**Kick-off: camera-guided robotic lawn mower**

Owners of family gardens want short grass without burying a boundary wire. We need a wire-free robotic mower that finds the lawn's edge by camera and returns to its dock by itself. Plan for 30,000 a year.

**Mowing**
- 1,000 m², covered twice every two days, in ten working hours a day.
- 80 minutes a charge; allow 90 for charging.
- Slopes to 30 % (17°).
- Cutting height set by hand without tools, from 30 mm or less to 50 mm or more.

**Size and handling**
- At most 630 x 460 x 280 mm and 11 kg, carried in one hand.

**What it must fit**
- Our slide-on tool pack: 18 V nominal, 4 Ah, 122 x 80 x 72 mm, 0.7 kg.
- Our dock: a tongue 90 mm wide and 20 mm thick. Two strips on its underside, 32 mm apart, lie 111.5 to 113.5 mm above the ground and give 21 V at up to 3 A.

**Loads**
- 100 N upward and 100 N rearward where it is carried.
- 1.5 Nm on any control that is turned by hand.
- 4.5 Nm at a driven wheel, to leave a hole.

**Safety and weather**
- EN 50636-2-107 applies. Blades stop within 2 s of a lift or a press on the stop control.
- It feels an obstacle anywhere across its front at 40 N or less.
- It stays outdoors from April to October in sun and rain, and is hosed down: IP45.

**Making it**
We are a garden-tool firm with our own assembly plant and toolroom. Our usual suppliers cover castings, pressings, extrusions, machined parts, plastics, rubber, springs, printed parts, coatings, harnesses and electronics.

**Design reasoning**

**What two passes in two days ask for**

Four runs fit into ten hours: 4 x 80 + 3 x 90 = 590 minutes. Each of the eight runs must therefore cover 250 m². At 30 rpm a wheel of 106 mm radius moves 0.33 m/s. A 220 mm cut then sweeps 0.220 x 0.333 x 4,800 s = 352 m², which leaves 29 % for turns and overlap. A 180 mm cut would leave 13 %, so I take the wider one.

The pack holds 18 V x 4 Ah = 72 Wh. Over 80 minutes that is 54 W for everything.

On a 17° slope, 10 kg pulls back with 29 N, and rolling in grass adds about 9 N. Each of two driven wheels needs 38 N x 0.106 m / 2 = 2.0 Nm.

**Two driven wheels ahead, one caster behind**

Four driven wheels would grip better. The second pair adds about 2.8 kg and saves 0.4 kg of caster, so the mower would weigh 12.4 kg, and skid steering scrubs the turf. Two driven wheels at the tail would swing the nose about 8 mm for each degree of heading error at the dock. With the axle about 105 mm behind the contacts, the swing is 2 mm.

The price is grip uphill. With the mass centre an estimated 110 mm behind the axle and 120 mm up, the front wheels keep 56 N on the slope and need a friction of 38/56 = 0.68. That is why the tyres have 11 mm studs and the pack stands upright over the axle.

**Getting 4.5 Nm to the lawn**

A hub motor for this torque at 30 rpm would be large and heavy. I buy a 36 mm brushless motor with a 169:1 planetary gearbox, rated 2.6 Nm and 4.5 Nm peak.

The gearbox's output carries torque only; the spigot of its case backs the inner bearing when the wheel is pushed inward. A stainless shaft runs in two 6001 bearings, 12 mm apart, in a flange on the tub. If 100 N lands on one wheel, the outer bearing sees 100 x 39.7 / 12 = 331 N, far below its static rating of 2.4 kN. The shaft's tang slips into the gearbox. Counting only its 5.88 mm core, 4.5 Nm gives 113 MPa in shear. Two flats drive the wheel, with a peak pressure of about 26 MPa in its hub.

**Blades that give way, inside a fence**

A rigid bar would hit a stone with its whole inertia. Three blades under 3 g each swing on a 190 mm disc instead. A 65 W motor drives the disc directly at 3,100 rpm, so there is no belt to shield from grass.

A fence stands beside and behind the blades and reaches 21 mm above the lawn, below the lowest cut. Its slots are 7 to 8 mm wide. The blade tips stay at least 202 mm behind the front comb's tips.

**One turn of the hand for 35 mm of lift**

A dial straight above the cutter would overlap the key panel and take three times the holding torque. I put it 80 mm from the cutter's axis, with a 20-tooth pinion on a 60-tooth sleeve. A 300° turn of the dial moves the sleeve 100°, and three ramps on the sleeve raise the motor's cup by 35 mm.

The ramps climb at about 25°, so they don't hold by themselves. Cutter and bellows push down with about 25 N, which is 0.17 Nm at the dial. A spring of 40 N on a rubber ring holds 40 x 0.5 x 28 mm = 0.56 Nm.

The cup slides in a drum over at least 40 mm. Its play lets the blade tips tilt by about 1.4 mm at the lowest cut and 1.7 mm at the highest.

**Feeling an obstacle, and stopping**

A floating outer shell would feel contact all round, but cover, handle and panel would have to move with it. I move only the comb: 10 mm on two posts, against 19 N rising to 45 N. Pushed in squarely to its stop, it still clears the tyres by 4 mm at its wheel guards; a push at one end takes up part of that through the play of the posts.

When the mower is lifted, a spring drops the caster by 6 mm. The stop button rides on a hinged lever, so a press anywhere on it moves both of its magnets. Lift and stop each have two sensors. One goes to the controller; the other clears a latch that shorts all three motors without software. At the controller's 5 A the blades' momentum gives 325 rad/s x 0.0008 kg m² / 0.28 Nm = 0.9 s. The shorted phases' torque changes with speed, so their stopping time has to be worked out.

**A dry tub under a loose coat**

Sealing the styled outer skin would mean a long, curved seam. Instead a tub and lid hold the main electronics, with a foam cord and fourteen screws between them. The outer pieces shed the rain, and the camera, display and lamps that they carry have seals of their own.

At 30,000 a year the housings are injection moulded:
- ASA outside, for the sun. The skirt needs side slides for its pockets and arches.
- Glass-filled PP for tub, lid, under tray, drive wheels and the lift's drum and cup, because it is stiff and takes up almost no water. Tub and lid have walls of 3.5 mm, with draft.
- Glass-filled nylon for disc, caster fork and stop lever; PP for the comb; acetal for the lift's sleeve and nylon for its pinion.

Blades, contacts and motor plate are stamped, shafts turned, gaskets die cut. The handle is sawn from 24 x 2 mm aluminium tube. Motors, bearings, seals, camera, display, connectors and screws are bought.

**Camera and dock**

The lens stands 216 mm up and looks down 15°, so its axis meets the lawn 0.8 m ahead. The dock's tongue enters a port 100 x 28 mm and presses two bronze leaves down by 0.5 to 2.5 mm.

**Leads, assembly and service**

The blade motor's lead has a loop for the lift. Lamps, camera and rain sensor plug into four sealed sockets on the lid, and the charging current crosses the tub's wall on sealed studs.

The tub is filled first: caster, boards, nose, cutter and wheel drives. Then come lid, skirt and top cover, and from below the tray, disc and blades. Two guide pins lead the cover down before the knob meets its shaft. Each blade changes with one screw, and the pack lifts out under a magnetic hatch.

**Check against the brief**

- Area: 2,800 m² swept in two days against 2,000; holds if turns and overlap cost under 29 % and each charge fits into 90 minutes. To be tested.
- 80 minutes: reached at a mean of 54 W, with no reserve for tall or wet grass. The mean draw has yet to be summed. To be tested.
- Charging: 4 Ah at 3 A takes 80 of the 90 minutes, plus the taper. That will probably overrun, as the blocking diode keeps the pack below the dock's 21 V: a low-loss switch must replace it, and the taper be calculated. To be tested.
- 30 % slope: torque met, 2.0 of 2.6 Nm. Grip to be tested.
- Cutting height: met, 25 to 60 mm by hand for the 30 to 50 asked.
- Size: met, within 570 x 410 x 252 mm of 630 x 460 x 280. Mass: about 10 kg of the 11 allowed, without the sprung wheel drives and touch strips asked for below; to be weighed with them.
- Pack: met, in a well of 87 x 86 mm. Dock: met, with the leaves pressed down by 0.5 to 2.5 mm.
- Handle: 118 mm of tube for one hand. 100 N upward or rearward: 7 MPa in the tube, which yields at about 170. An upward pull puts up to 100 x 220 / 120 / 2 = 92 N on each rear cover screw, if the cover pivots on the next pair. For both pulls the stress in the handle's ends and the cover's horns isn't shown and must be worked out. The cover's horns are to be tested.
- Dial, 1.5 Nm: met; 75 N on a tooth gives 15 MPa, and the knob's flat bears about 23, against some 40 for moist nylon and ASA.
- Wheel, 4.5 Nm: met, at the gearmotor's peak; the tang's 113 MPa is under the 140 or so of 303 steel in shear.
- Obstacles at 40 N: missed in part. The comb spans all 410 mm, because one of 398 mm would leave the outer 6 mm of each wheel uncovered. But an overhang that touches only the nose, the camera pod, a fender or the top of a guard, or a stake under 18 mm thick that passes between two teeth to the nose, is left to camera and wheel currents. Elsewhere I expect 16 to 35 N, to be tested. The springs take 0.32 J of the mower's 0.55 J, so the wheels must brake early. Before release the nose, the camera pod, the fenders' fronts and the guards' tops need touch-sensitive strips that trip below 40 N. Their layout round port, lamps and lens has to be worked out.
- Blade stop in 2 s: 0.9 s calculated for the controller, not yet for the latch; to be tested. A lift at the nose or a side leaves the caster on the ground; only the tilt sensor and the wheel currents show it, through software. This is the weak spot of the lift detection. Before release each wheel drive must therefore be sprung, so that it drops when its wheel leaves the lawn, with a sensor that clears the latch directly. Travel, spring and a moving seal in the tub's wall have to be worked out, and will add weight. The model doesn't have these changes yet: it lacks the touch-sensitive strips, the low-loss charging switch and the sprung wheel drives with their sensors.
- Lawn's edge and dock found by camera: not shown; the software has to be written and tested.
- EN 50636-2-107, IP45 and a season outdoors: to be tested.

design.py (build123d, millimetres) builds the pieces and their assembly, and ends with product, the parts list, where each made piece names the folder of its shop programs. Its other words: bodies: what moves as one, the first standing still; joins: how the copies of a body hold; joints: a tree, each at 0 in the pose drawn; after: joints that move first; holds_by: the pair that keeps a setting, or hand, or load; lifts_off: kept on by its weight, or free to be pulled out; lifted: off the floor for this move; stops: copies that meet at the end of a range; couples: gears, screws, belts and cables; followers: pushed along until they touch; rolls: how it runs on the floor; springs: their two ends; cables: drawn only; order: each copy with the way it comes from, and how far; show: about six seconds of the product at work; comes_out: pulls right out; along: threaded on before the wire is fixed; yearly: how many are made in a year; spec: the ratings, loads, sizes and flows of such a product; drives: what moves each axis; tools: tool points with their payload. Part 1 of 4:

FILE: design.py
"""Camera-guided robotic lawn mower. x runs from the drive axle to the tail, z up from the lawn; the left side is -y."""
import functools
import itertools
import math

from build123d import *


def polar(r, degrees):
    return r * math.cos(math.radians(degrees)), r * math.sin(math.radians(degrees))


WALL = 3
DRAFT, FIT_DRAFT = math.tan(math.radians(0.75)), math.tan(math.radians(0.55))
COVE, ROOT = WALL / 2, 0.8  # the radius of an inside corner between two walls, and at the root of a rib or boss
SHUT_OFF = math.tan(math.radians(3.5))  # the lean of an edge along which the mould's halves shut on each other
SIDES = (-1, 1)

# Drive wheels. Their own z is the axle, from the inner face outward.
AXLE_Z, WHEEL_Y, TYRE_W = 106, 156, 47
LUG_R, TYRE_R, RIM_R, RIM_EDGE = 106, 95, 92.8, 2.4
LUGS, LUG_PHASE, STUD_ROWS, LUG_ROW = 13, 79, (8, 25), 39.5
DIMPLE = (91, 5, 1.6, 98.3)  # where it starts, its radius there and at its tip, and where it ends
SPOKES, SPOKE_PHASE = 5, 56
FORK = [(11, 5), (36, 8, 3), (43, 18, 3), (68, 34), (73, 24), (50, 11.5, 3), (43, 3.2, 3), (20, 1.2)]
RING_R, COVER_R, HOOK_R, GATE_FLAT = (77, 80.5), (74, 82), 17, 0.4
RING_GATE = (2, 0.55)  # a channel under the red ring, so wide and so deep, takes its gate's vestige and the spare glue
BEAD_R = 92
HUB_Z = (9, 33)

# Top cover: its creases as (x, y, z), the deck as (x, z)
DECK_AT, DECK_TILT = (90, 208.5), 3.8
DECK = [(-140, 148), (-100, 184), (-80, 200), (-62, 208), (-35, 211.5), (25, 211.5), DECK_AT, (349, 191), (390, 125), (420, 120)]
HOOD = [(-140, 34, 0), (-116, 42, 0), (-95, 52, 1), (-70, 64, 3), (-30, 68, 3), (50, 68, 0), (255, 68, 0), (300, 56, 2), (420, 50, 4)]  # z: the fall to the valley
VALLEY = [(-140, 46), (-116, 57), (-108, 61), (-91, 76), (-67, 96), (-44, 114), (-26, 120), (245, 122), (307, 102), (340, 93), (376, 90), (420, 88)]
RIDGE = [(-140, 56, 152), (-118, 66, 172), (-104, 89, 198), (-93, 93, 205), (-74, 111, 217), (-58, 130, 229), (-38, 150, 239), (-18, 158, 241), (10, 160, 241), (39, 159, 238),
         (90, 150, 227), (137, 138, 213), (172, 130, 202), (245, 130, 197), (307, 110, 192), (340, 103, 199), (378, 96, 213), (394, 96, 214), (404, 95, 209), (420, 93, 192)]
SHOULDER = [(-140, 112, 152), (-118, 128, 174), (-104, 138, 194), (-87, 148, 203), (-74, 159, 210), (-53, 176, 221), (-28, 194, 232), (5, 196, 233), (35, 193, 230), (61, 185, 225),
            (100, 169, 214), (135, 161, 203), (160, 157, 197), (230, 148, 193), (305, 137, 187), (325, 134, 188), (358, 127, 200), (383, 120, 208), (398, 115, 207), (420, 108, 187)]
FLANK = [(-140, 116, 140), (-118, 132, 162), (-104, 142, 182), (-87, 151, 192), (-57, 176, 208), (-28, 197, 219), (5, 199, 220), (35, 197, 217), (61, 190, 209), (92, 179, 194),
         (116, 174, 179), (140, 172, 174), (173, 171, 172), (252, 165, 165), (313, 158, 156), (328, 154, 159), (358, 141, 179), (380, 130, 193), (398, 121, 194), (420, 112, 175)]
HEM = [(-140, 118), (-118, 134), (-104, 144), (-87, 154), (-57, 179), (-28, 200), (5, 202), (35, 200), (61, 193), (92, 182), (116, 177), (140, 174), (252, 167), (313, 162),
       (338, 166), (358, 153), (380, 133), (398, 124), (420, 115)]
HEM_Z, BLEND = 105, 7
NOSE_LEAN = [(-127, 50), (-126, 100), (-123, 140), (-119, 166), (-111, 200), (-97, 246)]
NOSE_PLAN = [(0, 0, 26), (3, 62, 9), (18, 142, 7), (60, 215, 0)]  # set-back, y, blend
NOSE_SEAM = [(0, 160), (56, 161), (67, 171), (90, 197), (136, 199), (220, 197)]  # y, z
ARCH = [(-87, 197), (-28, 222), (5, 223), (35, 220), (61, 211), (85, 194), (104, 176)]
ARCH_Y = 144  # the arch opens the flank only; further in, the fender keeps its whole wall
SEAM_AT, SEAM_FALL, SEAM_GAP = (125, 172.5), 0.115, 0.3
ARCH_SEAM = range(70, 140, 3)
PILLAR_X, HORN_Z, TAIL_X = 378, 181, 411
HANDLE_X, HANDLE_Z, HANDLE_D, HANDLE_HALF, HANDLE_SCREW_Y, HANDLE_COLLAR = 395, 197, 24, 59, 103, 4
HANDLE_SKIN = 2.5  # what is left of the horn over each handle screw's hole

# What stands on the deck. Plinth, keypad and keys are measured along the deck from DECK_AT.
HATCH = [(-35, -60, 6), (77, -64, 5), (93, -50, 5), (93, 50, 5), (77, 64, 5), (-35, 60, 6)]
HATCH_Z, HATCH_TILT, HATCH_H, HATCH_RIM = 211, 1.8, 12.5, -3
GRIP_HALF, GRIP_X, GRIP_FLOOR = 32, (78, 100), -8  # the pocket behind the hatch, in which the fingers get under its roof
DIAL_OFF, DIAL_WAY, DIAL_D, DIAL_Z = 80, 64, 94, 205  # distance and direction from the cutter; its seat is level
SCALE_D, TICKS, GRIP, DIAL_BORE = (66, 87), 8, (62, 14, 12), 18  # a long tick for every 5 of cutting height, and short ones between
SCALE_PIN = polar(sum(SCALE_D) / 4, 210)  # it clocks the scale ring
FRICTION, DIAL_SPRING = (48, 64, 1), (23, 1.6, 14)
PLINTH, PLINTH_H = [(14, -119, 18), (166, -119, 18), (166, -11, 18), (14, -11, 18)], 4
PANEL_Y, KEYPAD_X, KEYPAD, WINDOW_X, WINDOW = -65, 66, (84, 88), 54, (36, 44)
KEYS = [(79, 21), (93, 21), (86, 0), (79, -21), (93, -21)]
STOP_X, STOP, STOP_Z, STOP_FLOOR, STOP_TRAVEL, STOP_POST = 225, (37, 78), (198.5, 220), 194, 3, 24
# The button rides on a hinged lever, so a press anywhere on it lowers both magnets; their bosses land first
STOP_PIVOT, LEVER_Z, LEVER_HALF, TRUNNION = (285, 187.5), (186, 189), 30, (5, 6.5)
STOP_MAGNETS, STOP_BOSS = [(-13, s * 8) for s in SIDES], 9
STOP_TURN = math.degrees(math.asin(STOP_TRAVEL / (STOP_PIVOT[0] - STOP_X - STOP_MAGNETS[0][0] + STOP_BOSS / 2)))
RAIN_X, RAIN_Z, RAIN_GAP = 312, 195, 12
RAIN_GROOVES, RAIN_PITCH = 11, 2.2  # they hold the drops between the electrodes

# Camera pod: its front leans forward about the foot
POD_FOOT, POD_LEAN, POD_HALF, POD_BACK, POD_TOP, POD_BLEND = (-96, 182), 15, 43, -62, 246, 3
BEZEL, LENS_V, SILL = [(43, 1.5, 3), (31.8, 57, 8), (23, 66, 8)], 35, 0.3
POD_SCREWS, POD_POST_Z, POD_PORT = [(-73, -25), (-73, 25)], 205, (-87.5, 0)
POD_SEAL, POD_FLOOR = (-99, POD_BACK + 0.3, POD_HALF + 0.3, 4.3), 180  # front, back, half width and width of the foam frame under the pod

# Fascia and comb
FASCIA_HALF, LIP_Z, APRON, APRON_X = 150, 93, (146, 54), -106
FASCIA_BACK = (-88, -56)  # its rear edge in the middle and at the cheeks
LIP, LIP_EDGE, LIP_RISE = [(-139, 0), (-139, 68), (-130, 131), (-109, 148)], (95.5, 104), 0.35
LAMP = [(69, 163, 2), (134, 183, 2), (136, 195.5, 1.5), (92, 193.5, 3), (68, 168, 2)]
PORT, PORT_X, PORT_PAD, CONTACT_Y = (50, 109, 137), -96, (-119, 110.5), 16
CONTACT_X, CONTACT_Z = -87.6, 130  # where its tab lies on the stud
CONTACT_T, CONTACT_W, CONTACT_EYE, CONTACT_RUNS, CONTACT_BENDS = 0.5, 18, 4.5, (19.5, 16, 4.5, 2.5), ((90, 1), (-30, 8), (-50, 1.5))  # straights; angle and inner radius
COMB_PLAN = [(-140, 68), (-128, 122), (-127, 204.8)]  # with its draft it is as wide as the wheels
COMB_Z, COMB_DEPTH, TEETH, TOOTH_PITCH = (57, 90), 9, 18, 22.6
GUARD_Y, GUARD_R, GUARD_TOP, GUARD_WEBS = 159, (120, 128), 172, range(100, 160, 18)
GUARD_BACK = -108.5  # it leaves a land at the guard's top

# Skirt: plan rings as (x, y)
SKIRT_TOP = [(96, 178), (150, 173), (235, 168), (315, 161), (353, 154), (382, 134), (385, 70)]
SKIRT_WAIST = [(96, 196), (150, 196), (235, 196), (315, 189), (363, 173), (394, 138), (400, 70)]
SKIRT_FOOT = [(96, 202), (150, 202), (235, 202), (315, 195), (366, 178), (398, 141), (405, 70)]
WAIST = [(80, 118), (150, 130), (235, 137), (410, 106)]  # x, z
LEDGE, TAIL_PANEL = [(90, 115), (279, 103), (322, 59), (430, 59)], [(154, 50), (138, 96)]  # (x, z) and (y, z)
SKIRT_HEM = [(100, 48), (112, 33), (129, 26), (196, 23), (207, 31), (330, 29), (385, 27), (398, 36), (440, 51)]
ARCH_R, PANEL_PROUD = 123, 2.5
VENTS, VENT_X, VENT_Z, VENT_PITCH = 3, (198, 288), 81, 8

# Tub and lid
TUB = [(-84, -120, 36), (364, -120, 48), (364, 120, 48), (-84, 120, 36)]
TUB_WALL, RIM_Z, TERRACE_Z, LID_Z, DECK_Z, SUMP_Z = 3.5, 145, 172, 178, 103.5, 52
FLOOR = [(-100, SUMP_Z), (44, SUMP_Z), (46, 83), (74, 83), (92, DECK_Z), (380, DECK_Z)]
ROOF = [(-100, TERRACE_Z), (-56, TERRACE_Z), (-48, LID_Z), (270, LID_Z), (286, 170), (345, 170), (372, 146)]
SEAL_D, GROOVE, LIP_W = 3.5, (3.8, 2.4), 6.3  # a sponge cord, soft enough not to bow the lid between its screws
LID_SCREWS = [(x, s * y) for x, y in ((-93, 64), (-80, 116), (45, 129), (115, 129), (205, 129), (268, 129), (355, 114)) for s in SIDES]
COVER_SCREWS = [(x, s * 137, z) for x, z in ((-45, 214), (75, 206), (175, 183), (295, 171)) for s in SIDES]
SKIRT_SCREWS = [(x, s * y) for x, y in ((142, 150), (240, 150), (320, 143)) for s in SIDES]
FASCIA_SCREWS = [(s * y, z) for y, z in ((40, 122), (78, 78)) for s in SIDES]
STUDS = [(s * CONTACT_Y, CONTACT_Z) for s in SIDES]  # they carry the contacts, and their current through the tub's wall
GUIDE_PINS, GUIDE_SLOT = [(20, s * 105) for s in SIDES], 2  # they lead the cover down before the knob meets its shaft; the left one's socket is a slot, this much longer than wide
WELL, WELL_Z, DRAIN = [(-17, -43, 7), (70, -43, 7), (70, 43, 7), (-17, 43, 7)], 94, (61, 0)
COLLAR, PAD, PAD_LIP = -17, (2.1, 5.1, 3), (2.3, 1.5)  # the well's rim under the hatch's plane; the foam frame on it: from, to, thickness; the lip round which it is stretched
PACK, PACK_X, PACK_Z, RAIL_Y = (72, 80, 122), 26, WELL_Z + 2, 28
TERMINAL_X, TERMINAL, TERMINAL_WINDOW, TERMINAL_SCREW_Y = -5.5, (17, 46), (10, 14), 18
HATCH_MAGNETS, HATCH_MAGNET = [(x, s * 54.2) for x in (-8, 62) for s in SIDES], (10, 3)  # about 14 N each on its keeper, against 17 N of foam: 19 N at the grip open the hatch
LID_SOCKETS = [(-66, -88, TERRACE_Z, 0), (-66, 88, TERRACE_Z, 0), (45, 80, LID_Z, 180), (298, 40, 170, 180)]  # lamps, camera, rain sensor; and the way each plug points
SOCKET_D, SOCKET_PLUG = 8, (22, 15)  # sealed M8 connectors; how far out and up the lead leaves
LID_WINDOW = (124, 152, -105, -91)  # the panel's plug passes here, inside the display's gasket
LEAD_D, PORT_D = 3.5, 9.5  # of every lead that a grommet grips, and the grommet's hole
GUARD_RIBS, GUARD_PITCH, GUARD_Z, VENT_AT = 11, 18, 34, (315, 70)
TRAY, TRAY_Y, TRAY_Z = [(100, 132, 8), (128, 192, 8), (306, 186, 8), (330, 150, 8), (330, 70, 8), (290, 56, 8)], 117, 42
TRAY_SCREWS = [(x, s * 106) for x in (124, 182, 240) for s in SIDES]

# Wheel drive. Its own z is the axle, from the flange's seat outward.
SEAT_Y, GASKET_T, GASKET_BORE, FLANGE, FLANGE_HOLE, GEAR_PCD, GEAR_RATIO = 134, 0.8, 28.4, 62, 25, 42, 169
SHAFT_D, SHAFT_FLATS, BEARING_Z, BEARING_W, BEARING_BORE, COLLAR_D = 12, 10, (1, 13), 8, 27.92, 15
SHAFT_END, NUT_D, RELIEF, TANG = (30, 54.4, 66.4), 8, (6.2, 2), (8, 6, 9)  # flats, shoulder, tip; the tang's diameter, flats and length
TANG_PLAY = 0.12  # it comes off the tang's flats, so that every shaft goes into every gearbox
FLANGE_SCREWS = [(a * FLANGE_HOLE, b * FLANGE_HOLE) for a in SIDES for b in SIDES]
GEAR_SCREWS = [polar(GEAR_PCD / 2, 90 * k) for k in range(4)]

# Cutter and lift. Their own z is the height over the lawn at the lowest cut.
LIFT_X, CUT_Z, LIFT, DIAL_TURN = 166, 25, 35, 300
MODULE, PINION_TEETH, SLEEVE_TEETH, GEAR_Z = 2, 20, 60, (111.2, 119.2)
RAMPS, RAMP_R, LUG_Z, LUG_W, LUG_AT = 3, (40, 44), 120, 4.4, 30
SLEEVE_CHAMFER = 1
GATE_R, GATE_GROOVE = 49, (6, 0.7)  # the vestige of the sleeve's gate runs in a groove of the drum's plate, so wide and so deep
CUP_R, CUP_Z, CUP_TOP, CUP_PLAY, DRUM_FOOT, DRUM_Z, DRUM_LOBE, SOCKET_Z = 36, 54, 131, 0.25, 91, (108.2, 166), 15, (184, 202)
CUT_D, DISC_D, BLADES, BLADE, PIVOT_R, BLADE_TAIL, BLADE_EYE, BEVEL = 220, 190, 3, (35, 18, 0.6), 84, 9.4, 6.3, 20
FENCE_R, FENCE_Y, FENCE_Z = CUT_D / 2 + 8, 122.5, CUT_Z - 4  # it stands beside and behind the blades, and reaches below their lowest cut
HUB_PCD, MOTOR_PCD, DISC_TOP, HUB_BORE = 24, 44, 39, 8
MOTOR_Z, MOTOR_GASKET, HUB_KEY = CUP_Z + WALL + GASKET_T, (22.4, 56), (2, 8, 44.5)  # the key's width, length and lower end
PLATE, PLATE_Z, SHIELD_T = (18, 84, 3), 49.8, 2.4  # the steel plate that clamps motor, cup and bellows
HUB = [(14, 2.5), (34, 7), (16, 7)]  # spigot, flange and boss, as diameter and length
END_WASHER = (4.3, 12, 3)
LIFT_SCREWS = [polar(71, a) for a in (30, 90, 145, 215, 270, 330)]  # their ears clear the pinion and the tub's ribs
BELLOWS_WEB, BELLOWS_BEAD = 1, 1.8  # the upper flange, and the round bead at its rim that the drum presses on the tub's floor
MOTOR_SCREWS = [polar(MOTOR_PCD / 2, 45 + 90 * k) for k in range(4)]
CUP_GATES, GATE_HOLE = [polar(17, 90 * k) for k in range(4)], 5  # the vestige of the cup's gate stands in one of these holes, however the plate is turned
SHIELD_SCREWS = [polar(37, 90 * k) for k in range(4)]
HUB_SCREWS = [polar(HUB_PCD / 2, 60 + 120 * k) for k in range(3)]
PINION_AT = polar(DIAL_OFF, DIAL_WAY)
DIAL = (LIFT_X + PINION_AT[0], PINION_AT[1])
SLEEVE_TURN = DIAL_TURN * PINION_TEETH / SLEEVE_TEETH

# Caster and bumper
CASTER_X, TRAIL, CASTER_R, CASTER_W, DROP, TOWER_Z = 346, 17, 34, 30, 6, (88, 126)
CROWN_Z, CLIP_Z, STEM_D, STEM_HOLE, CLIP_GROOVE, MAGNET = 2 * CASTER_R + 4, TOWER_Z[1] + 1 + DROP, (10, 9.94), 9.92, (8, 1.1), (6, 3)
DROP_Z, THRUST = CROWN_Z + 6.5, (17.6, 24, 1.5)  # the washer on the fork's ribs, which the drop spring presses
DROP_SPRING = (22, 1.4, DECK_Z - DROP_Z - THRUST[2])
BUMP, BUMP_Y, BUMP_Z, BUMP_X = 10, 132, 73, (-124.5, -80)  # the guides are long, so that a push at a tooth or a wheel guard doesn't jam the posts
BUMP_POST, BUMP_BORE, BUMP_GUIDE, BUMP_SEAT = 9.2, 10.6, 15, 21
TRUSS_X, TRUSS_BAYS, TRUSS_PITCH, STRUT = APRON_X - BUMP - 1.5, 5, 24, 1.2  # behind the comb's bar: its rear edge, its bays to each side, and its struts' thickness
MAGNET_X, MAGNET_Y, RING_MAGNET = -101.4, 58, (5, 12, 4)
BUMP_SPRING, STOP_SPRING = (19, 1.25, APRON_X - BUMP_X[0]), (11, 0.7, STOP_Z[1] - 2.4 - STOP_FLOOR)  # outside, wire, fitted length

# Boards: middle of the underside, size, screw holes, plugs as (kind, x, y, turn)
PCB = 1.6
MAIN_AT, MAIN_SIZE, MAIN_HOLES = (292, 0, 115), (76, 200), [(x, y) for x in (-33, 33) for y in (-95, -32, 32, 95)]
MAIN_PLUGS = {"J1": ("power", -30, -80, 90), "J2": ("dock", -30, 80, 90), "J3": ("motor", -30, -54, 90), "J4": ("motor", -30, 54, 90), "J5": ("motor", -30, 0, 90),
              "J6": ("link", -8, 92, 0), "J7": ("panel", -6, -92, 0), "J8": ("signal", 16, -92, 0), "J9": ("signal", 14, 92, 0), "J10": ("signal", 32, 50, 90), "J11": ("rain", 32, -50, 90)}
VISION_AT, VISION_SIZE, VISION_HOLES = (-50, 0, 158), (50, 150), [(x, y) for x in (-20, 20) for y in (-55, 55)]
VISION_PLUGS = {"J1": ("link", 10, 69, 0), "J2": ("signal", -20, 0, 90), "J3": ("signal", -17, -69, 0), "J4": ("signal", -17, 69, 0)}
PROCESSOR_AT, SPREADER, SPREADER_HOLES = (6, 0), (34, 64, 2), [(6, -26), (6, 26)]
DISPLAY_AT, DISPLAY_SIZE, DISPLAY_HOLES = (164, PANEL_Y, 184), (98, 90), [(x, y) for x in (-44, 30) for y in (-40, 40)]
DISPLAY_BOX, BOX_GASKET = [(98, -113, 4), (215.5, -113, 4), (215.5, -17, 4), (98, -17, 4)], (6, 3)  # the middle of its wall; the gasket's width and thickness
DISPLAY_PLUGS, LCD_AT, TAIL_SLOT = {"J1": ("panel", -26, -33, 0, "under"), "J2": ("tail", 31, 0, 90, "under")}, (-20, 0), (2, 10, 22)  # the slot's sizes and x
HALL_SIZE, HALL_HOLES, HALL_PLUGS = (20, 40), [(0, -15), (0, 15)], {"J1": ("signal", 5.5, 0, 90)}
HALL_SENSOR = -7.5
HALL_AT = [(-67, -MAGNET_Y, 64), (-67, MAGNET_Y, 64), (CASTER_X + HALL_SENSOR, 0, 141.5)]
LAMP_BOARD, LAMP_SEAT, LAMP_PORT = (34, 9), 3.2, 5
PLUG_SIZES = {"power": (12, 8.5, 15), "dock": (8, 8.5, 15), "motor": (16, 8, 16), "rain": (7.4, 5.8, 10), "signal": (12.4, 5.8, 10), "link": (17.4, 5.8, 10), "panel": (22.4, 5.8, 10), "tail": (11, 5.4, 2)}

FRONT = Plane.YZ  # sketches as (y, z), depth along x
SIDE = Plane.XZ  # sketches as (x, z), depth along -y
RADIAL = Plane((0, 0, 0), (0, 1, 0), (1, 0, 0))  # of a wheel: across the tread as (round, along the axle), height outward
ON_DECK = Plane(Pos(DECK_AT[0], 0, DECK_AT[1]) * Rot(0, DECK_TILT, 0))
ON_HATCH = Plane(Pos(0, 0, HATCH_Z) * Rot(0, HATCH_TILT, 0))
ON_COLLAR = Plane(Pos(0, 0, HATCH_Z + COLLAR) * Rot(0, HATCH_TILT, 0))
KEEPERS = [(ON_HATCH.location * Pos(x, y, HATCH_RIM - 0.25)).position for x, y in HATCH_MAGNETS]
POD_FACE = Plane((POD_FOOT[0], 0, POD_FOOT[1]), (0, -1, 0), (*polar(-1, POD_LEAN)[:1], 0, polar(-1, POD_LEAN)[1]))
LAMP_BACK = Plane((-94.5, 108, 185), (0.2, 1, 0.2), (1, -0.2, 0))  # of the right lamp


# ---------------------------------------------------------------- Sketch and feature helpers

def rect(x0, x1, y0, y1, r=0):
    return [(x0, y0, r), (x1, y0, r), (x1, y1, r), (x0, y1, r)]


def centred(w, h, r=0, x=0, y=0):
    return rect(x - w / 2, x + w / 2, y - h / 2, y + h / 2, r)


def both_sides(half):
    """A plan outline from its half at +y."""
    return [(p[0], -p[1], *p[2:]) for p in reversed(half) if p[1]] + list(half)


def outline(corners, inset=0, z=0):
    """A closed wire through corners (x, y, radius), drawn in by inset."""
    points = [Vector(c[0], c[1], z) for c in corners]
    hand = math.copysign(1, sum(a.cross(b).Z for a, b in zip(points, points[1:] + points[:1])))
    runs = []
    for k, corner in enumerate(corners):
        u, v = (points[k] - points[k - 1]).normalized(), (points[(k + 1) % len(points)] - points[k]).normalized()
        turn = math.atan2(u.cross(v).Z, u.dot(v))
        p = points[k] + Vector(0, 0, hand).cross(u + v) * (inset / (1 + u.dot(v)))
        if len(corner) < 3 or not corner[2]:
            runs.append([p])
            continue
        r = max(corner[2] - inset * math.copysign(1, turn * hand), 0.4)
        leg = r * math.tan(abs(turn) / 2)
        runs.append([p - u * leg, p + (v - u).normalized() * (math.hypot(r, leg) - r), p + v * leg])
    edges = []
    for run, after in zip(runs, runs[1:] + runs[:1]):
        edges += [Edge.make_three_point_arc(*run)] if len(run) > 1 else []
        edges.append(Edge.make_line(run[-1], after[0]))
    return Wire(edges)


def slot_outline(r, length):
    """Two half circles, length apart along y."""
    ends = [Edge.make_three_point_arc((s * r, s * length / 2), (0, s * (r + length / 2)), (-s * r, s * length / 2)) for s in SIDES]
    return Wire([ends[0], Edge.make_line(ends[0] @ 1, ends[1] @ 0), ends[1], Edge.make_line(ends[1] @ 1, ends[0] @ 0)])


def blended(points, blends):
    """A closed wire through points in space, each corner eased over its blend."""
    runs = []
    for k, p in enumerate(points):
        legs = [points[k - 1] - p, points[(k + 1) % len(points)] - p]
        ends = [p + leg.normalized() * min(blends[k], 0.45 * leg.length) for leg in legs]
        runs.append([ends[0], p, ends[1]] if blends[k] else [p])
    edges = []
    for run, after in zip(runs, runs[1:] + runs[:1]):
        edges += [Edge.make_bezier(*run)] if len(run) > 1 else []
        edges.append(Edge.make_line(run[-1], after[0]))
    return Wire(edges)


def prism(corners, z0, z1, on=Plane.XY, inset=0):
    return on.location * Solid.extrude(Face(outline(corners, inset, z0)), (0, 0, z1 - z0))


def tapered(corners, *levels, on=Plane.XY):
    """An outline carried through levels of (z, inset): drafted walls, steps and chamfers."""
    return on.location * Solid.make_loft([outline(corners, inset, z) for z, inset in levels], ruled=True)


def drafted(corners, root, tip, on=Plane.XY):
    """A rib or pad with the outline at its tip, thicker toward its root."""
    return tapered(corners, (root, -abs(tip - root) * DRAFT), (tip, 0), on=on)


def turned(profile, at=(0, 0), on=Plane.XY):
    """A profile of (r, z) corners revolved about z."""
    return on.location * Pos(*at) * Solid.revolve(Plane.XZ.location * Face(outline(profile)), 360, Axis.Z)


def rod(d, z0, z1, at=(0, 0), on=Plane.XY):
    return on.location * Pos(*at, min(z0, z1)) * Solid.make_cylinder(d / 2, abs(z1 - z0))


def post(d, root, tip, at=(0, 0), on=Plane.XY):
    """A drafted boss or core pin, d across at its tip."""
    return turned([(0, root), (d / 2 + abs(tip - root) * DRAFT, root), (d / 2, tip), (0, tip)], at, on)


def pilot(d, mouth, end, at=(0, 0), on=Plane.XY):
    """The cored hole for a tapping screw, d across where the screw grips."""
    return turned([(0, mouth), (d / 2 + 4 * FIT_DRAFT, mouth), (d / 2 + (4 - abs(end - mouth)) * FIT_DRAFT, end), (0, end)], at, on)


def tube(d_in, d_out, z0, z1, at=(0, 0), on=Plane.XY):
    return turned(rect(d_in / 2, d_out / 2, z0, z1), at, on)


def block(x0, x1, y0, y1, z0, z1):
    return prism(rect(x0, x1, y0, y1), z0, z1)


def faceted(planes, inset=0, radius=0):
    """The convex body behind planes given as (point, outward normal), drawn in by inset, its edges rounded."""
    body = block(-300, 600, -400, 400, -100, 400)
    for point, normal in planes:
        way = Vector(normal).normalized()
        body = body.split(Plane(Vector(point) - way * inset, z_dir=way), Keep.BOTTOM)
    return body.fillet(max(radius - inset, 0.5), body.edges()) if radius else body


def capped(walls, cap, radius):
    """What walls and cap have in common, rounded where they meet."""
    body = walls.intersect(cap).solid()
    return body.fillet(radius, new_edges(walls, cap, combined=body))


def coved(body, radius, *features, where=lambda box: True):
    """The body with features on it, rounded at their roots; where picks these by the box round each."""
    whole = body.fuse(*features).solid()
    return whole.fillet(radius, [root for root in new_edges(body, *features, combined=whole) if where(root.bounding_box())])


def cored(room, radius, *features, where=lambda box: True):
    """A hollow with features left standing in it, rounded at their roots."""
    left = room.cut(*features).solid()
    return left.fillet(radius, [root for root in new_edges(room, *features, combined=left) if where(root.bounding_box())])


def eased(body, radius, way):
    """The body, rounded along the edges of the face that lies furthest that way."""
    return body.fillet(radius, body.faces().sort_by(Axis((0, 0, 0), way))[-1].edges())


def paired(shape):
    return [shape, shape.mirror(Plane.XZ)]


def around(shape, count, first=0):
    return [Rot(0, 0, first + 360 * k / count) * shape for k in range(count)]


def cut(*shapes):
    add(list(shapes), mode=Mode.SUBTRACT)


def along(rail, x):
    """A crease at x, its corners eased over BLEND to each side."""
    total = [0] * (len(rail[0]) - 1)
    for k in range(21):
        s = x + BLEND * (k / 10 - 1)
        a, b = next((pair for pair in zip(rail, rail[1:]) if s <= pair[1][0]), rail[-2:])
        total = [t + (u + (v - u) * (s - a[0]) / (b[0] - a[0])) / 21 for t, u, v in zip(total, a[1:], b[1:])]
    return total


def seam_z(x):
    return SEAM_AT[1] - SEAM_FALL * (x - SEAM_AT[0])


# ---------------------------------------------------------------- Outer forms; each lies `depth` under the skin

def creases(x):
    (deck,), (hood, fall) = along(DECK, x), along(HOOD, x)
    return [Vector(0, y, z) for y, z in ((0, deck), (hood, deck), (*along(VALLEY, x), deck - fall), along(RIDGE, x), along(SHOULDER, x), along(FLANK, x), (*along(HEM, x), HEM_Z))]


def cover_section(x, depth):
    here, ahead, behind = creases(x), creases(x - 1), creases(x + 1)
    normals = [Vector(1, 0, 0).cross(b - a).normalized() for a, b in zip(here, here[1:])]
    half = []
    for k in range(1, len(here)):
        m, n, run = normals[k - 1], normals[min(k, len(normals) - 1)], (behind[k] - ahead[k]) / 2
        p, q = (depth * math.hypot(1, way.dot(run)) for way in (m, n))
        inward = (m + n) * ((p + q) / 2 / (1 + m.dot(n))) + (m - n) * ((p - q) / 2 / (1.03 - m.dot(n)))
        half.append(here[k] - inward + Vector(x, 0, 0))
    half[-1] = Vector(x, half[-1].Y, HEM_Z - depth)
    blends = [2, 3, 3, 2.5, 1.5, 0]
    return blended([Vector(p.X, -p.Y, p.Z) for p in half[::-1]] + half, blends[::-1] + blends)


@functools.cache
def nose_form(depth):
    plan = both_sides(NOSE_PLAN + [(600, NOSE_PLAN[-1][1], 0)])
    return Solid.make_loft([blended([Vector(x + p[0] + 1.05 * depth, p[1], z) for p in plan], [p[2] for p in plan]) for x, z in NOSE_LEAN])


@functools.cache
def cover_form(depth):
    body = Solid.make_loft([cover_section(x, depth) for x in range(-130, 417, 7)])
    tail = tapered(both_sides([(TAIL_X + 2, 101, 6), (384, 140, 0), (384, 260, 0), (-200, 260, 0)]), (80, depth - 2), (260, depth + 3.5))
    return body.intersect(nose_form(depth)).solid().intersect(tail).solid()


def under_nose(x0, x1, gap=0):
    seam = [(-y, z - gap) for y, z in NOSE_SEAM[:0:-1]] + [(y, z - gap) for y, z in NOSE_SEAM]
    return prism(seam + [(220, 0), (-220, 0)], x0, x1, FRONT)


@functools.cache
def under_cover():
    """All that lies below the cover's lower edge."""
    tail = [(PILLAR_X + 1, seam_z(PILLAR_X + 1)), (PILLAR_X + 1 + (HORN_Z - 9 - seam_z(PILLAR_X + 1)) * SHUT_OFF, HORN_Z - 9), (PILLAR_X + 9, HORN_Z), (470, HORN_Z), (470, 0)]
    arch = [(ARCH[0][0] - 1, 0), (ARCH[0][0] - 1, ARCH[0][1] - 1), *[(*p, 30) for p in ARCH[1:-1]], (ARCH[-1][0], seam_z(ARCH[-1][0])), (ARCH[-1][0] + 4, 0)]
    middle = prism([(-70, 0), (-70, seam_z(104) - 20), (104, seam_z(104)), *tail], -260, 260, SIDE)
    return middle.fuse(under_nose(-190, -66), *paired(prism(arch, ARCH_Y, 260, SIDE))).clean()


def skirt_ring(plan, inset, height):
    flat = [Vector(*p) for p in both_sides(plan[::-1])]
    ways = [(flat[min(k + 1, len(flat) - 1)] - flat[max(k - 1, 0)]).normalized() for k in range(len(flat))]
    points = [p + Vector(0, 0, 1).cross(way) * inset for p, way in zip(flat, ways)]
    return blended([Vector(p.X, p.Y, height(p.X)) for p in points], [0] + [40] * (len(points) - 2) + [0])


@functools.cache
def skirt_form(depth):
    """At the depth of its wall it is the hollow, whose corners are rounded."""
    body = Solid.make_loft([skirt_ring(SKIRT_TOP, 0.55 * depth, lambda x: seam_z(x) - SEAM_GAP - depth), skirt_ring(SKIRT_WAIST, depth, lambda x: along(WAIST, x)[0] - 0.4 * depth),
                            skirt_ring(SKIRT_FOOT, depth, lambda x: 15 - depth)], ruled=True)
    below_ledge = prism([*[(*p, 8) for p in LEDGE[1:-1]], LEDGE[-1], (LEDGE[-1][0], 0), (LEDGE[0][0], 0), LEDGE[0]], -260, 260, SIDE, depth)
    (wide, low), (narrow, high) = TAIL_PANEL
    tail = prism([(-wide, low), (wide, low), (narrow, high, 8), (-narrow, high, 8)], 350, 420, FRONT, depth)
    panel = Solid.make_loft([skirt_ring(SKIRT_WAIST, depth - PANEL_PROUD, lambda x: 125), skirt_ring(SKIRT_FOOT, depth - PANEL_PROUD, lambda x: 17 - depth)], ruled=True)
    pocket = faceted([((180, 179, 130), (0, -1, -0.06)), ((152, 179, 132), (-0.07, -0.85, -1)), ((152, 178, 132), (-0.62, -0.78, -0.1)), ((199, 179, 128), (0.53, -0.85, -0.06)),
                      ((0, 240, 0), (0, 1, 0)), ((0, 0, 200), (0, 0, 1))], -depth, 4)
    if depth < WALL:
        proud = panel.intersect(below_ledge.fuse(tail)).solid()
        body = body.fuse(proud) if depth else coved(body, ROOT, proud, where=lambda box: box.min.Z > LEDGE[-1][1] - 10 and box.max.X > SKIRT_WAIST[0][0] + 1)
        return body.cut(*paired(pocket)).solid()
    waist = [edge for edge in body.edges() if WAIST[-1][1] - WALL < edge.bounding_box().min.Z and edge.bounding_box().max.Z < WAIST[2][1] and edge.bounding_box().max.X > SKIRT_WAIST[0][0] + 1]
    return cored(eased(body.fillet(WALL, waist), COVE, (0, 0, 1)).fuse(capped(panel, below_ledge, COVE), capped(panel, tail, COVE)).solid(), COVE, *paired(pocket))


def under_skirt():
    return prism([(80, 0), (80, SKIRT_HEM[0][1]), SKIRT_HEM[0], *[(*p, 8) for p in SKIRT_HEM[1:-1]], SKIRT_HEM[-1], (SKIRT_HEM[-1][0], 0)], -260, 260, SIDE)


def skirt_mouth(inset=0):
    return prism(rect(60, 373, -146, 146, 35), 125, 200, inset=inset)


def wheel_arch():
    return rod(2 * ARCH_R, -260, 260, (0, AXLE_Z), SIDE).fuse(block(0, ARCH[-1][0], -260, 260, 0, 200))


def port(depth):
    """The charging port; its mouth flares at the top and the sides."""
    half, low, high = PORT
    mouth = ((-135, 3, -0.3), (-124, 2.7, -0.05), (-120, 0, 0.05)) if depth < WALL else ((-135, 0, -0.3),)  # x, flare, draft
    levels = (*mouth, (PORT_X + depth, 0, 0.6))
    hollow = Solid.make_loft([outline(rect(-half - flare, half + flare, low, high + flare, 4 + flare), lean - depth, x) for x, flare, lean in levels], ruled=True)
    return FRONT.location * eased(hollow, COVE + depth, (0, 0, 1))


def contact_pads():
    """The low pad round each contact, on the port's floor."""
    nose, top = PORT_PAD
    pad = centred(CONTACT_W + 9, 6, 1, 0, top - 3)
    return [FRONT.location * Pos(s * CONTACT_Y, 0) * tapered(pad, (nose, 1.8), (nose + 2, 0), (PORT_X + 1, (nose + 1 - PORT_X) * SHUT_OFF)) for s in SIDES]


def contact_slots():
    """The windows in the port's floor and back wall, in which the contacts spring."""
    return [tapered(centred(CONTACT_W + 1.2, 12, 0, s * CONTACT_Y, PORT_PAD[1] - 1), (PORT_PAD[0] + 3, 0), (PORT_X + 8, -0.4), on=FRONT) for s in SIDES]


def lip_form(depth):
    low, high = LIP_EDGE
    planes = [((LIP[0][0], 0, low), (-0.02, 0, -1)), ((-95, 0, 0), (1, 0, 0)), *[((LIP[-1][0], s * LIP[-1][1], 0), (-0.02, s, 0)) for s in SIDES]]
    for s, (a, b) in [(1, LIP[:2])] + [(s, pair) for s in SIDES for pair in zip(LIP[1:], LIP[2:])]:
        out = Vector(a[1] - b[1], s * (b[0] - a[0])).normalized()
        planes += [((a[0], s * a[1], high), out), ((a[0], s * a[1], high), out * LIP_RISE + Vector(0, 0, 1))]
    return faceted(planes, depth)


@functools.cache
def fascia_form(depth):
    """At the depth of its wall it is the hollow, whose corners are rounded."""
    sides = tapered(rect(-FASCIA_HALF, FASCIA_HALF, LIP_Z, 240, 3 + depth), (-145, depth + 1.4), (-40, depth - 0.4), on=FRONT)
    scoop = faceted([((-110.5, 92, 125), (1, -0.2, -0.08)), ((-121, 75, 125), (0.8, -0.5, 0)), ((-118, 75, 139), (0.5, -0.52, 0.72)), ((-110, 92, 102), (0.1, 0, -1)),
                     ((-170, 0, 0), (-1, 0, 0)), ((0, 190, 0), (0, 1, 0))], -depth, 3)
    apron = tapered(rect(-APRON[0], APRON[0], APRON[1], LIP_Z + 12, 10), (APRON_X + depth, depth + 1), (-40, depth - 1), on=FRONT)
    lip = lip_form(depth)
    if depth < WALL:
        nose = nose_form(depth).intersect(sides if depth else coved(sides, COVE, apron)).solid().cut(*paired(scoop)).solid()
        if not depth:
            nose = coved(nose, ROOT, lip, where=lambda box: box.min.Z > LIP_EDGE[1] and box.size.Y > 0.3)
    else:
        nose = capped(sides, cored(cored(nose_form(depth), WALL, *paired(scoop)), COVE, port(depth)), 1.2)
        apron, lip = eased(apron, COVE, (-1, 0, 0)), lip.fillet(COVE, lip.edges() - lip.faces().sort_by(Axis.X)[-1].edges())
    return nose.fuse(apron).fuse(lip).cut(port(depth)).solid()


def behind_fascia():
    """Its rear edge steps back to the cheeks along faces that lean."""
    (near, far), half, low = FASCIA_BACK, FASCIA_HALF - 11, LIP_Z - 5
    lean = (far - near) * SHUT_OFF
    cheek = tapered(rect(half, 300, low, 350), (near, 0), (far, lean), on=FRONT)
    return block(near, 0, -260, 260, 0, 300).cut(*paired(cheek))


def pod_form(depth):
    x, z = POD_FOOT
    planes = [((-160, 0, 0), (-1, 0, 0)), ((0, 0, 150), (0, 0, -1)), ((-100, 0, POD_TOP), (0.03, 0, 1)), ((-93, 0, POD_TOP - 0.7), (0.38, 0, 0.92)), ((-89, 0, POD_TOP - 3), (0.72, 0, 0.69)),
              ((POD_BACK, 0, z), (1, 0, 0.02))]
    for s in SIDES:
        planes += [((x, s * POD_HALF, z + 4), (-0.1, s, 0.19)), ((0, s * POD_HALF, z), (0, s, 0.02)), ((-100, s * 22, POD_TOP), (0.05, s * 0.7, 0.7)), ((-77, s * 34, 226), (0.42, s * 0.7, 0.56))]
    blend = 1.2 if depth else POD_BLEND
    return faceted(planes, depth + blend).offset_3d([], blend).fix()


def cover_z(x, y):
    """The height of the cover's skin."""
    return next(a.Z + (b.Z - a.Z) * (abs(y) - a.Y) / (b.Y - a.Y) for a, b in zip(creases(x), creases(x)[1:]) if abs(y) <= b.Y)


def tub_form(depth):
    walls = tapered(TUB, (RIM_Z + depth, depth), (40, depth + 2.2))
    floor = prism([FLOOR[0], *[(*p, 6) for p in FLOOR[1:-1]], FLOOR[-1], (FLOOR[-1][0], 200), (FLOOR[0][0], 200)], -150, 150, SIDE, depth)
    return capped(walls, floor, COVE + TUB_WALL - depth)


def lid_form(depth):
    walls = tapered(TUB, (RIM_Z - depth, depth), (190, depth + 2))
    roof = prism([ROOF[0], *[(*p, 8) for p in ROOF[1:-1]], ROOF[-1], (ROOF[-1][0], 100), (ROOF[0][0], 100)], -150, 150, SIDE, depth)
    return capped(walls, roof, COVE + TUB_WALL - depth)


def well_form(depth):
    """The battery well's hollow, grown by depth."""
    return eased(tapered(WELL, (WELL_Z - depth, -depth), (LID_Z - 2, -0.9 - 1.15 * depth), (210, -1.25 - 0.95 * depth)), COVE + depth, (0, 0, -1))


def comb_face(y, back=0):
    (x0, y0), (x1, y1), (x2, y2) = COMB_PLAN
    y = abs(y)
    return back + (x0 if y < y0 else x0 + (x1 - x0) * (y - y0) / (y1 - y0) if y < y1 else x1 + (x2 - x1) * (y - y1) / (y2 - y1))


def comb_behind(depth):
    """All that lies more than depth behind the comb's bar."""
    plan = both_sides([(x + depth, y, 30) for x, y in COMB_PLAN[:-1]] + [(comb_face(230, depth), 230, 0), (0, 230, 0)])
    return prism(plan, 0, 200)


def comb_back():
    """All that lies behind the comb's rear edges."""
    inner, step = GUARD_R[0], GUARD_Y - 2
    drum = rod(2 * inner, step, 260, (0, AXLE_Z), SIDE).fuse(block(GUARD_BACK, 0, -260, -step, 0, 200))
    between = prism(both_sides([(-200, step), (-inner, step), (0, step + inner * SHUT_OFF)])[::-1], 0, 200)
    return comb_behind(COMB_DEPTH).intersect(between).solid().fuse(*paired(drum)).clean()


def gear_outline(teeth, z, first=0, backlash=0.3):
    """Involute teeth of 20 degrees; the first stands so many pitches off the way from the cutter to the dial."""
    pitch = MODULE * teeth / 2
    base, root, tip = pitch * math.cos(math.radians(20)), pitch - 1.25 * MODULE, pitch + MODULE

    def half(r):
        roll = math.acos(min(base / r, 1))
        return math.degrees((math.pi * MODULE - backlash) / 4 / pitch + math.tan(math.radians(20)) - math.radians(20) - math.tan(roll) + roll)

    start, edges = max(base, root + 0.3), []
    for k in range(teeth):
        def at(r, side, tooth=k):
            return Vector(*polar(r, DIAL_WAY + 360 * (tooth + first) / teeth + side * half(r)), z)
        flank = (start, (start + tip) / 2, tip)
        edges += [Edge.make_line(at(root, -1), at(start, -1)), Edge.make_three_point_arc(*(at(r, -1) for r in flank)), Edge.make_line(at(tip, -1), at(tip, 1)),
                  Edge.make_three_point_arc(*(at(r, 1) for r in flank[::-1])), Edge.make_line(at(start, 1), at(root, 1)), Edge.make_line(at(root, 1), at(root, -1, k + 1))]
    return Face(Wire(edges))


# ---------------------------------------------------------------- Outer pieces

def stop_well(depth):
    return eased(tapered(centred(*STOP, 7, STOP_X, PANEL_Y), (STOP_FLOOR - depth, -0.6 - depth), (215, -0.95 - depth)), ROOT + depth, (0, 0, -1))


def pod_well(depth):
    return eased(tapered(rect(POD_FOOT[0] - 5, POD_BACK, -POD_HALF, POD_HALF, 0.6), (POD_FLOOR - depth, -0.4 - depth), (225, -1 - depth)), ROOT + depth, (0, 0, -1))


def grip_pocket(depth):
    """It is open at the front, where it drains."""
    front, back = GRIP_X
    pocket = tapered(rect(front - 20, back, -GRIP_HALF - 3, GRIP_HALF + 3, 8), (GRIP_FLOOR - depth, 4 - depth), (1, -depth), on=ON_HATCH)
    return pocket.split(Plane((front - (0 if depth else 5), 0, HATCH_Z + GRIP_FLOOR), z_dir=(1, 0, SHUT_OFF)), Keep.TOP)


def guide_pin(at):
    """Two crossed ribs with a pointed end."""
    tip = LID_Z + 2
    cone = turned([(0, tip), (1.6, tip), (3.7, tip + 4), (4.1, 215), (0, 215)], at)
    return [drafted(centred(*size, 0, *at), 215, tip).intersect(cone).solid() for size in ((1.2, 10), (10, 1.2))]


def trunnion_places():
    return [(STOP_PIVOT[0], PANEL_Y + s * (LEVER_HALF + 0.3 + TRUNNION[1] / 2)) for s in SIDES]


def stop_saddle(at):
    """It is open below, where a rib of the lid keeps the lever's trunnion in."""
    (d, length), z = TRUNNION, STOP_PIVOT[1]
    r = d / 2 + 0.1
    seat = prism([(at[0] - r - 0.1, z - 4), (at[0] + r + 0.1, z - 4), (at[0] + r, z + r, r - 0.1), (at[0] - r, z + r, r - 0.1)], -120, 120, SIDE)
    return drafted(centred(d + 4, length - 0.3, 0, *at), 200, z - 2).cut(seat)


def handle_notch():
    r = HANDLE_D / 2 + 0.8
    return prism([(HANDLE_X - r - 0.6, 160), (HANDLE_X + r + 0.6, 160), (HANDLE_X + r, HANDLE_Z + r, r - 0.3), (HANDLE_X - r, HANDLE_Z + r, r - 0.3)], 84, 99.1, SIDE)


def deck_pads(depth):
    """Panel plinth, dial seat and rain sensor pad."""
    if depth < WALL:
        plinth = tapered(PLINTH, (-8, depth - 1.5), (PLINTH_H - 1.2 - depth, depth + 0.6), (PLINTH_H - depth, depth + 2))
    else:
        plinth = eased(tapered(PLINTH, (-8, depth - 1.5), (PLINTH_H - depth, depth + 0.9)), 2.5, (0, 0, 1))
    return [ON_DECK.location * plinth,
            turned([(0, 188), (DIAL_D / 2 + 1 - depth, 188), (DIAL_D / 2 - depth, DIAL_Z - depth, 1.5), (0, DIAL_Z - depth)], DIAL),
            tapered(centred(30, 30, 5, RAIN_X), (184, depth - 1), (RAIN_Z - depth, depth + 0.5))]


def rain_grooves():
    lands = [rod(9.6, RAIN_Z - 1, RAIN_Z + 1, (RAIN_X, s * RAIN_GAP / 2)) for s in SIDES]
    grooves = [prism(centred(1.1, 24, 0, RAIN_X + (k - (RAIN_GROOVES - 1) / 2) * RAIN_PITCH), RAIN_Z - 0.4, RAIN_Z + 1) for k in range(RAIN_GROOVES)]
    return Compound(grooves).cut(*lands).solids()


def arch_seam():
    """The fine groove that parts the cover's flank from the gusset behind the wheel arch."""
    def section(x):
        (y, z), (hem,) = along(FLANK, x), along(HEM, x)
        low = max(z - 2.6, seam_z(x) + 1) if x < ARCH_SEAM[-1] else seam_z(x) - 1
        floor = y + (hem - y) * (z - low) / (z - HEM_Z) - 0.2
        return Wire.make_polygon([(x, floor, low), (x, floor + 3, low), (x, floor + 3, low + 0.9), (x, floor, low + 0.9)])

    return Solid.make_loft([section(x) for x in ARCH_SEAM], ruled=True)


def display_screws():
    return [(DISPLAY_AT[0] + x, DISPLAY_AT[1] + y) for x, y in DISPLAY_HOLES]

def make_top_cover():
    bosses = [(x, y, z, 8.5, 3.1, WALL) for x, y, z in COVER_SCREWS] + [(HANDLE_X, s * HANDLE_SCREW_Y, HANDLE_Z + 1.5, 8, 3.1, HANDLE_SKIN) for s in SIDES]
    bosses += [(x, y, DISPLAY_AT[2] + PCB, 6, 2.3, WALL) for x, y in display_screws()]
    stop_posts = [(STOP_X, PANEL_Y + s * STOP_POST) for s in SIDES]
    with BuildPart() as room:
        pillar = drafted(rect(PILLAR_X - 1.6, PILLAR_X + 0.4, 92, 140), 220, 140)
        hollow = cored(cover_form(WALL), ROOT, pod_well(2.4), where=lambda box: box.max.Z > POD_FLOOR + 4)
        hollow = cored(hollow, ROOT, *paired(pillar), where=lambda box: box.size.Y > 0.5 and box.max.Z > 141)
        add(cored(hollow.fuse(*deck_pads(WALL)).solid(), ROOT, stop_well(2.4)))
        ribs = [drafted(rect(x - 0.7, x + 0.7, y0, y1), 215, cover_z(x, 0) - 10) for x, y0, y1 in ((98, -17, 135), (140, -17, 135), (272, -25, 135), (335, -88, 88))]
        foot = LID_Z + BOX_GASKET[1] - 1
        display_box = tapered(DISPLAY_BOX, (foot, -0.8), (215, -1.2)).cut(tapered(DISPLAY_BOX, (foot, 0.8), (215, 1.2)))
        cut(display_box, *ribs, *[post(d, 245, z, (x, y)) for x, y, z, d, *_ in bosses], *[post(12.4, STOP_FLOOR - 1, LEVER_Z[1], p) for p in stop_posts])
        cut(grip_pocket(2.4), *[rib for p in GUIDE_PINS for rib in guide_pin(p)], *map(stop_saddle, trunnion_places()), post(15, POD_FLOOR - 1, POD_FLOOR - TUB_WALL, POD_PORT))
    with BuildPart() as cover:
        add([cover_form(0), *deck_pads(0)])
        cut(room.part)
        cut(under_cover())
        tray = [(204, -32, 4), (240, -32, 6), (256, -16, 6), (256, 16, 6), (240, 32, 6), (204, 32, 4)]
        finger_dip = tapered(rect(84, 101, -54, 54, 7), (-1.5, 5), (1, -1), on=ON_HATCH)
        opening = prism(HATCH, 195, 230, inset=-0.8).cut(grip_pocket(2.4).split(ON_HATCH.offset(HATCH_RIM - 0.6), Keep.BOTTOM))
        cut(grip_pocket(0), *rain_grooves(), *paired(arch_seam()))
        cut(stop_well(0), pod_well(0), opening, *paired(handle_notch()), finger_dip,
            tapered(tray, (-0.9, 3), (0.4, -1), on=ON_DECK).cut(deck_pads(0)[2]),
            tapered(centred(*KEYPAD, 12, KEYPAD_X, PANEL_Y), (PLINTH_H - 0.6, -0.3), (PLINTH_H + 1, -0.6), on=ON_DECK), rod(SCALE_D[1] + 0.4, DIAL_Z - 0.6, 210, DIAL))
        cut(rod(FRICTION[1] + 0.4, DIAL_Z - FRICTION[2] + 0.1, DIAL_Z, DIAL), rod(2.7, 200, DIAL_Z, on_board(DIAL, [SCALE_PIN])[0]))
        cut(*[prism(centred(2, 10, 0.9, POD_SEAL[0] - 1.2, s * 30), 175, POD_FLOOR) for s in SIDES])  # the drains of the pod's well
        add([post(11, POD_FLOOR - 1, POD_POST_Z, p) for p in POD_SCREWS])
        cut(*[post(6.6, 175, POD_POST_Z - 2.4, p) for p in POD_SCREWS])
        cut(*[pilot(d, z, min(cover_z(x, y) - skin, z + 20), (x, y)) for x, y, z, _, d, skin in bosses], *[rod(3.2, 195, 210, p) for p in POD_SCREWS],
            *[rod(8.4, 180, 200, p) for p in stop_posts], rod(DIAL_BORE, 195, 210, DIAL), rod(PORT_D, 175, 185, POD_PORT), *[rod(3.2, 185, 200, (RAIN_X, s * RAIN_GAP / 2)) for s in SIDES],
            prism(centred(WINDOW[0] - 4, WINDOW[1] - 4, 2, DECK_AT[0] + WINDOW_X, PANEL_Y), 200, 215), prism(centred(4, 16, 1, DISPLAY_AT[0] + TAIL_SLOT[2], PANEL_Y), 198, 215))
    return cover.part


def vent_ribs():
    """Three raised ribs that follow the skirt's side."""
    skin = Solid.make_loft([skirt_ring(SKIRT_WAIST, -PANEL_PROUD - 1.4, lambda x: 125), skirt_ring(SKIRT_FOOT, -PANEL_PROUD - 1.4, lambda x: 17)], ruled=True)
    ribs = []
    for k in range(VENTS):
        z, end = VENT_Z - k * VENT_PITCH, VENT_X[1] + 7 * k
        rib = tapered([(VENT_X[0], z - 2.2, 1), (end + 2, z - 6.2, 1), (end - 2, z - 1.8, 1), (VENT_X[0], z + 2.2, 1)], (190, -0.3), (210, 0.3), on=SIDE)
        ribs += paired(rib.intersect(skin).solid())
    return ribs


def make_skirt():
    with BuildPart() as skirt:
        add([skirt_form(0), *vent_ribs()])
        cut(skirt_form(WALL))
        cut(under_skirt(), wheel_arch(), skirt_mouth())
        for x, y in SKIRT_SCREWS:
            top = seam_z(x) - 1.5
            add(turned([(0, RIM_Z), (4, RIM_Z), (4.35, top), (4.1, max(top + 1, RIM_Z + 14)), (0, max(top + 1, RIM_Z + 14))], (x, y)))
        cut(*[pilot(3.1, RIM_Z, max(seam_z(x) - 3, RIM_Z + 11.5), (x, y)) for x, y in SKIRT_SCREWS])
    return skirt.part


def lamp_window(inset=0):
    return prism(LAMP, -130, -90, FRONT, inset)


def make_fascia():
    with BuildPart() as room:
        add(fascia_form(WALL))
        cut(*[post(8, PORT_X if z > LIP_Z else APRON_X, -80, (y, z), FRONT) for y, z in FASCIA_SCREWS])
    with BuildPart() as fascia:
        add(fascia_form(0))
        cut(room.part)
        add(under_nose(-190, -30, SEAM_GAP), mode=Mode.INTERSECT)
        cut(behind_fascia().cut(*[rod(12, -100, -70, p, FRONT) for p in FASCIA_SCREWS]), tub_form(0))
        add([pad.intersect(port(WALL / 2)).solid() for pad in contact_pads()])
        guide = [(0, BUMP_X[0] + BUMP), (BUMP_GUIDE / 2, BUMP_X[0] + BUMP), (BUMP_GUIDE / 2 + 0.2, APRON_X + 1), (BUMP_GUIDE / 2 - 0.2, BUMP_X[1]), (0, BUMP_X[1])]
        add([turned(guide, (s * BUMP_Y, BUMP_Z), FRONT) for s in SIDES])
        bore = [(0, -125), (BUMP_BORE / 2 + 0.45, -125), (BUMP_BORE / 2, BUMP_X[1]), (0, BUMP_X[1])]
        cut(*paired(lamp_window()), *[turned(bore, (s * BUMP_Y, BUMP_Z), FRONT) for s in SIDES], *[rod(RING_MAGNET[1] + 3, -110, -100, (s * MAGNET_Y, BUMP_Z), FRONT) for s in SIDES],
            *[pilot(3.1, -80, (PORT_X if z > LIP_Z else APRON_X) + 2, (y, z), FRONT) for y, z in FASCIA_SCREWS], *contact_slots())
    return fascia.part


def make_right_lens():
    seats = [(LAMP_BACK.location * Pos(s * (LAMP_BOARD[0] / 2 - 2.5), 0)).position for s in SIDES]
    with BuildPart() as room:
        add(tapered([p[:2] for p in LAMP], (-130, 2.2), (-86, 1.6), on=FRONT))
        add(nose_form(1.4), mode=Mode.INTERSECT)
        fillet(room.edges() - room.faces().sort_by(Axis.X)[-1].edges(), 1)
        cut(*[drafted(rect(p.Y - 0.9, p.Y + 0.9, 150, 210), -125, -88, FRONT).split(LAMP_BACK.offset(-LAMP_SEAT), Keep.BOTTOM) for p in seats])
    with BuildPart() as lens:
        add(tapered(LAMP, (-130, 0.32), (-86, -0.12), on=FRONT))
        add(nose_form(-0.8), mode=Mode.INTERSECT)
        split(bisect_by=LAMP_BACK, keep=Keep.BOTTOM)
        cut(room.part)
    return lens.part


def make_left_lens():
    with BuildPart() as lens:
        add(make_right_lens())
        mirror(about=Plane.XZ, mode=Mode.REPLACE)
    return lens.part


def lamp_cap_outline():
    """The lens's outline as it lies on the plane of its back."""
    points = [LAMP_BACK.to_local_coords(Axis((0, y, z), (1, 0, 0)).intersect(LAMP_BACK)) for y, z, _ in LAMP]
    return [(round(p.X, 1), round(p.Y, 1), 1.5) for p in points]


def make_lamp_cap():
    with BuildPart() as cap:
        with BuildSketch():
            add(Face(outline(lamp_cap_outline())))
            Circle(LAMP_PORT / 2, mode=Mode.SUBTRACT)
        extrude(amount=1, dir=(0, 0, 1))
    return cap.part


def comb_teeth():
    teeth = []
    for k in range(TEETH):
        y = (k - (TEETH - 1) / 2) * TOOTH_PITCH
        x, (back, foot) = comb_face(y), (GUARD_BACK, 46) if abs(y) > GUARD_Y else (comb_face(y, COMB_DEPTH), 49)
        side = prism([(x + 1.5, 86), (x - 3, 86, 1), (x - 17, 56, 2), (x + 4, foot, 3), (back + 4, foot - 0.5), (back + 4, COMB_Z[0] + 1.5), (x + 1.5, COMB_Z[0] + 1.5)], -y - 4, -y + 4, SIDE)
        teeth.append(side.intersect(drafted(rect(y - 1.9, y + 1.9, 30, 100), back + 5, x - 18, FRONT)).solid())
    return teeth


def comb_form(depth):
    """The bar and its two wheel guards."""
    half, low, high = COMB_PLAN[-1][1], *COMB_Z
    bar = tapered(rect(-half, half, low, high, 2.5), (-145, depth + 0.5), (-105, depth - 0.3), on=FRONT).intersect(comb_behind(depth)).solid()
    rolled = [(0, GUARD_Y - 1), (GUARD_R[1] - 2.5 - depth, GUARD_Y - 1), (GUARD_R[1] - depth, GUARD_Y + 3), (GUARD_R[1] - depth, half - 3), (GUARD_R[1] - 2.5 - depth, half + 1), (0, half + 1)]
    guard = tapered(rect(0.5 - half, -GUARD_Y, low + 8, GUARD_TOP, 3), (-135, depth + 0.6), (-95, depth - 0.2), on=FRONT).intersect(turned(rolled, (0, AXLE_Z), SIDE)).solid()
    return bar.fuse(*paired(guard))


def comb_struts():
    """They brace the bar against twisting: a zigzag between the springs, and outside these two crosses and a frame that carry the wheel guard."""
    low, high = COMB_Z[0] + WALL / 2, COMB_Z[1] - WALL / 2
    seat, guard, end = BUMP_Y + BUMP_SEAT / 2, GUARD_Y + WALL / 2, COMB_PLAN[-1][1] - WALL / 2
    zigzag = [(k * TRUSS_PITCH, high if k % 2 else low) for k in range(TRUSS_BAYS + 1)]
    paths = [zigzag, [(seat, low), (guard, high), (end, low)], [(seat, high), (guard, low), (end, high)], [(guard, low), (guard, high), (end, high)]]
    struts = []
    for path in paths:
        for a, b in itertools.pairwise(map(Vector, path)):
            across = (b - a).normalized().cross(Vector(0, 0, STRUT / 2))
            struts += paired(drafted([(p.X, p.Y) for p in (a + across, b + across, b - across, a - across)], -141, -110, FRONT))
    return struts


def make_comb():
    with BuildPart() as comb:
        add(comb_form(0))
        webs = [drafted(rect(-210, 210, z - 0.7, z + 0.7), -135, -95, FRONT) for z in GUARD_WEBS]
        cut(comb_form(WALL).cut(*webs, *comb_struts(), *[post(BUMP_SEAT, -130, BUMP_X[0], (s * BUMP_Y, BUMP_Z), FRONT) for s in SIDES]))
        add(comb_teeth())
        truss = drafted(rect(4 - GUARD_Y, GUARD_Y - 4, COMB_Z[0] + 1, COMB_Z[1] - 1), -135, TRUSS_X, FRONT)  # flanges and struts run on to a straight rear edge
        cut(comb_back().cut(truss))
        add([post(BUMP_POST, root, tip, (s * y, BUMP_Z), FRONT) for y, root, tip in ((BUMP_Y, BUMP_X[0] - 1, BUMP_X[1]), (MAGNET_Y, -138, MAGNET_X)) for s in SIDES])
        cut(*[pilot(3.84, mouth, end, (s * y, BUMP_Z), FRONT) for y, mouth, end in ((BUMP_Y, BUMP_X[1], BUMP_X[0] + 0.5), (MAGNET_Y, MAGNET_X, -135.5)) for s in SIDES])
    return comb.part


def make_camera_pod():
    with BuildPart() as pod:
        add(pod_form(0))
        cut(pod_form(2.4).cut(*[post(6, 250, POD_POST_Z, p) for p in POD_SCREWS]))
        split(bisect_by=POD_FACE, keep=Keep.BOTTOM)
        split(bisect_by=Plane.XY.offset(POD_FOOT[1]), keep=Keep.TOP)
        cut(*[pilot(2.3, POD_POST_Z, POD_POST_Z + 15, p) for p in POD_SCREWS])
    return pod.part


def bezel_outline():
    return [(-u, v, r) for u, v, r in BEZEL[::-1]] + BEZEL


def make_camera_bezel():
    with BuildPart() as bezel:
        add(tapered(bezel_outline(), (0, 0), (2.2, 0.2), (4, 2)))
        add(tapered(bezel_outline(), (-2.5, 3.3), (0, 3.2)).cut(prism(bezel_outline(), -3, 0, inset=4.7)))
        add(tapered(rect(-BEZEL[0][0], BEZEL[0][0], 0, 6), (0, SILL), (2.2, SILL + 0.05)))  # the sill stands on the pod's foam frame
        cut(tapered(bezel_outline(), (2, 8), (4.1, 7.6)))
        add([post(5, 0.5, -9, (s * 12, LENS_V)) for s in SIDES])
        cut(turned([(0, -1), (6.2, -1), (6.2, 0.8), (13, 2.01), (0, 2.01)], (0, LENS_V)), *[rod(1.7, -9, -1, (s * 12, LENS_V)) for s in SIDES])
    return bezel.part
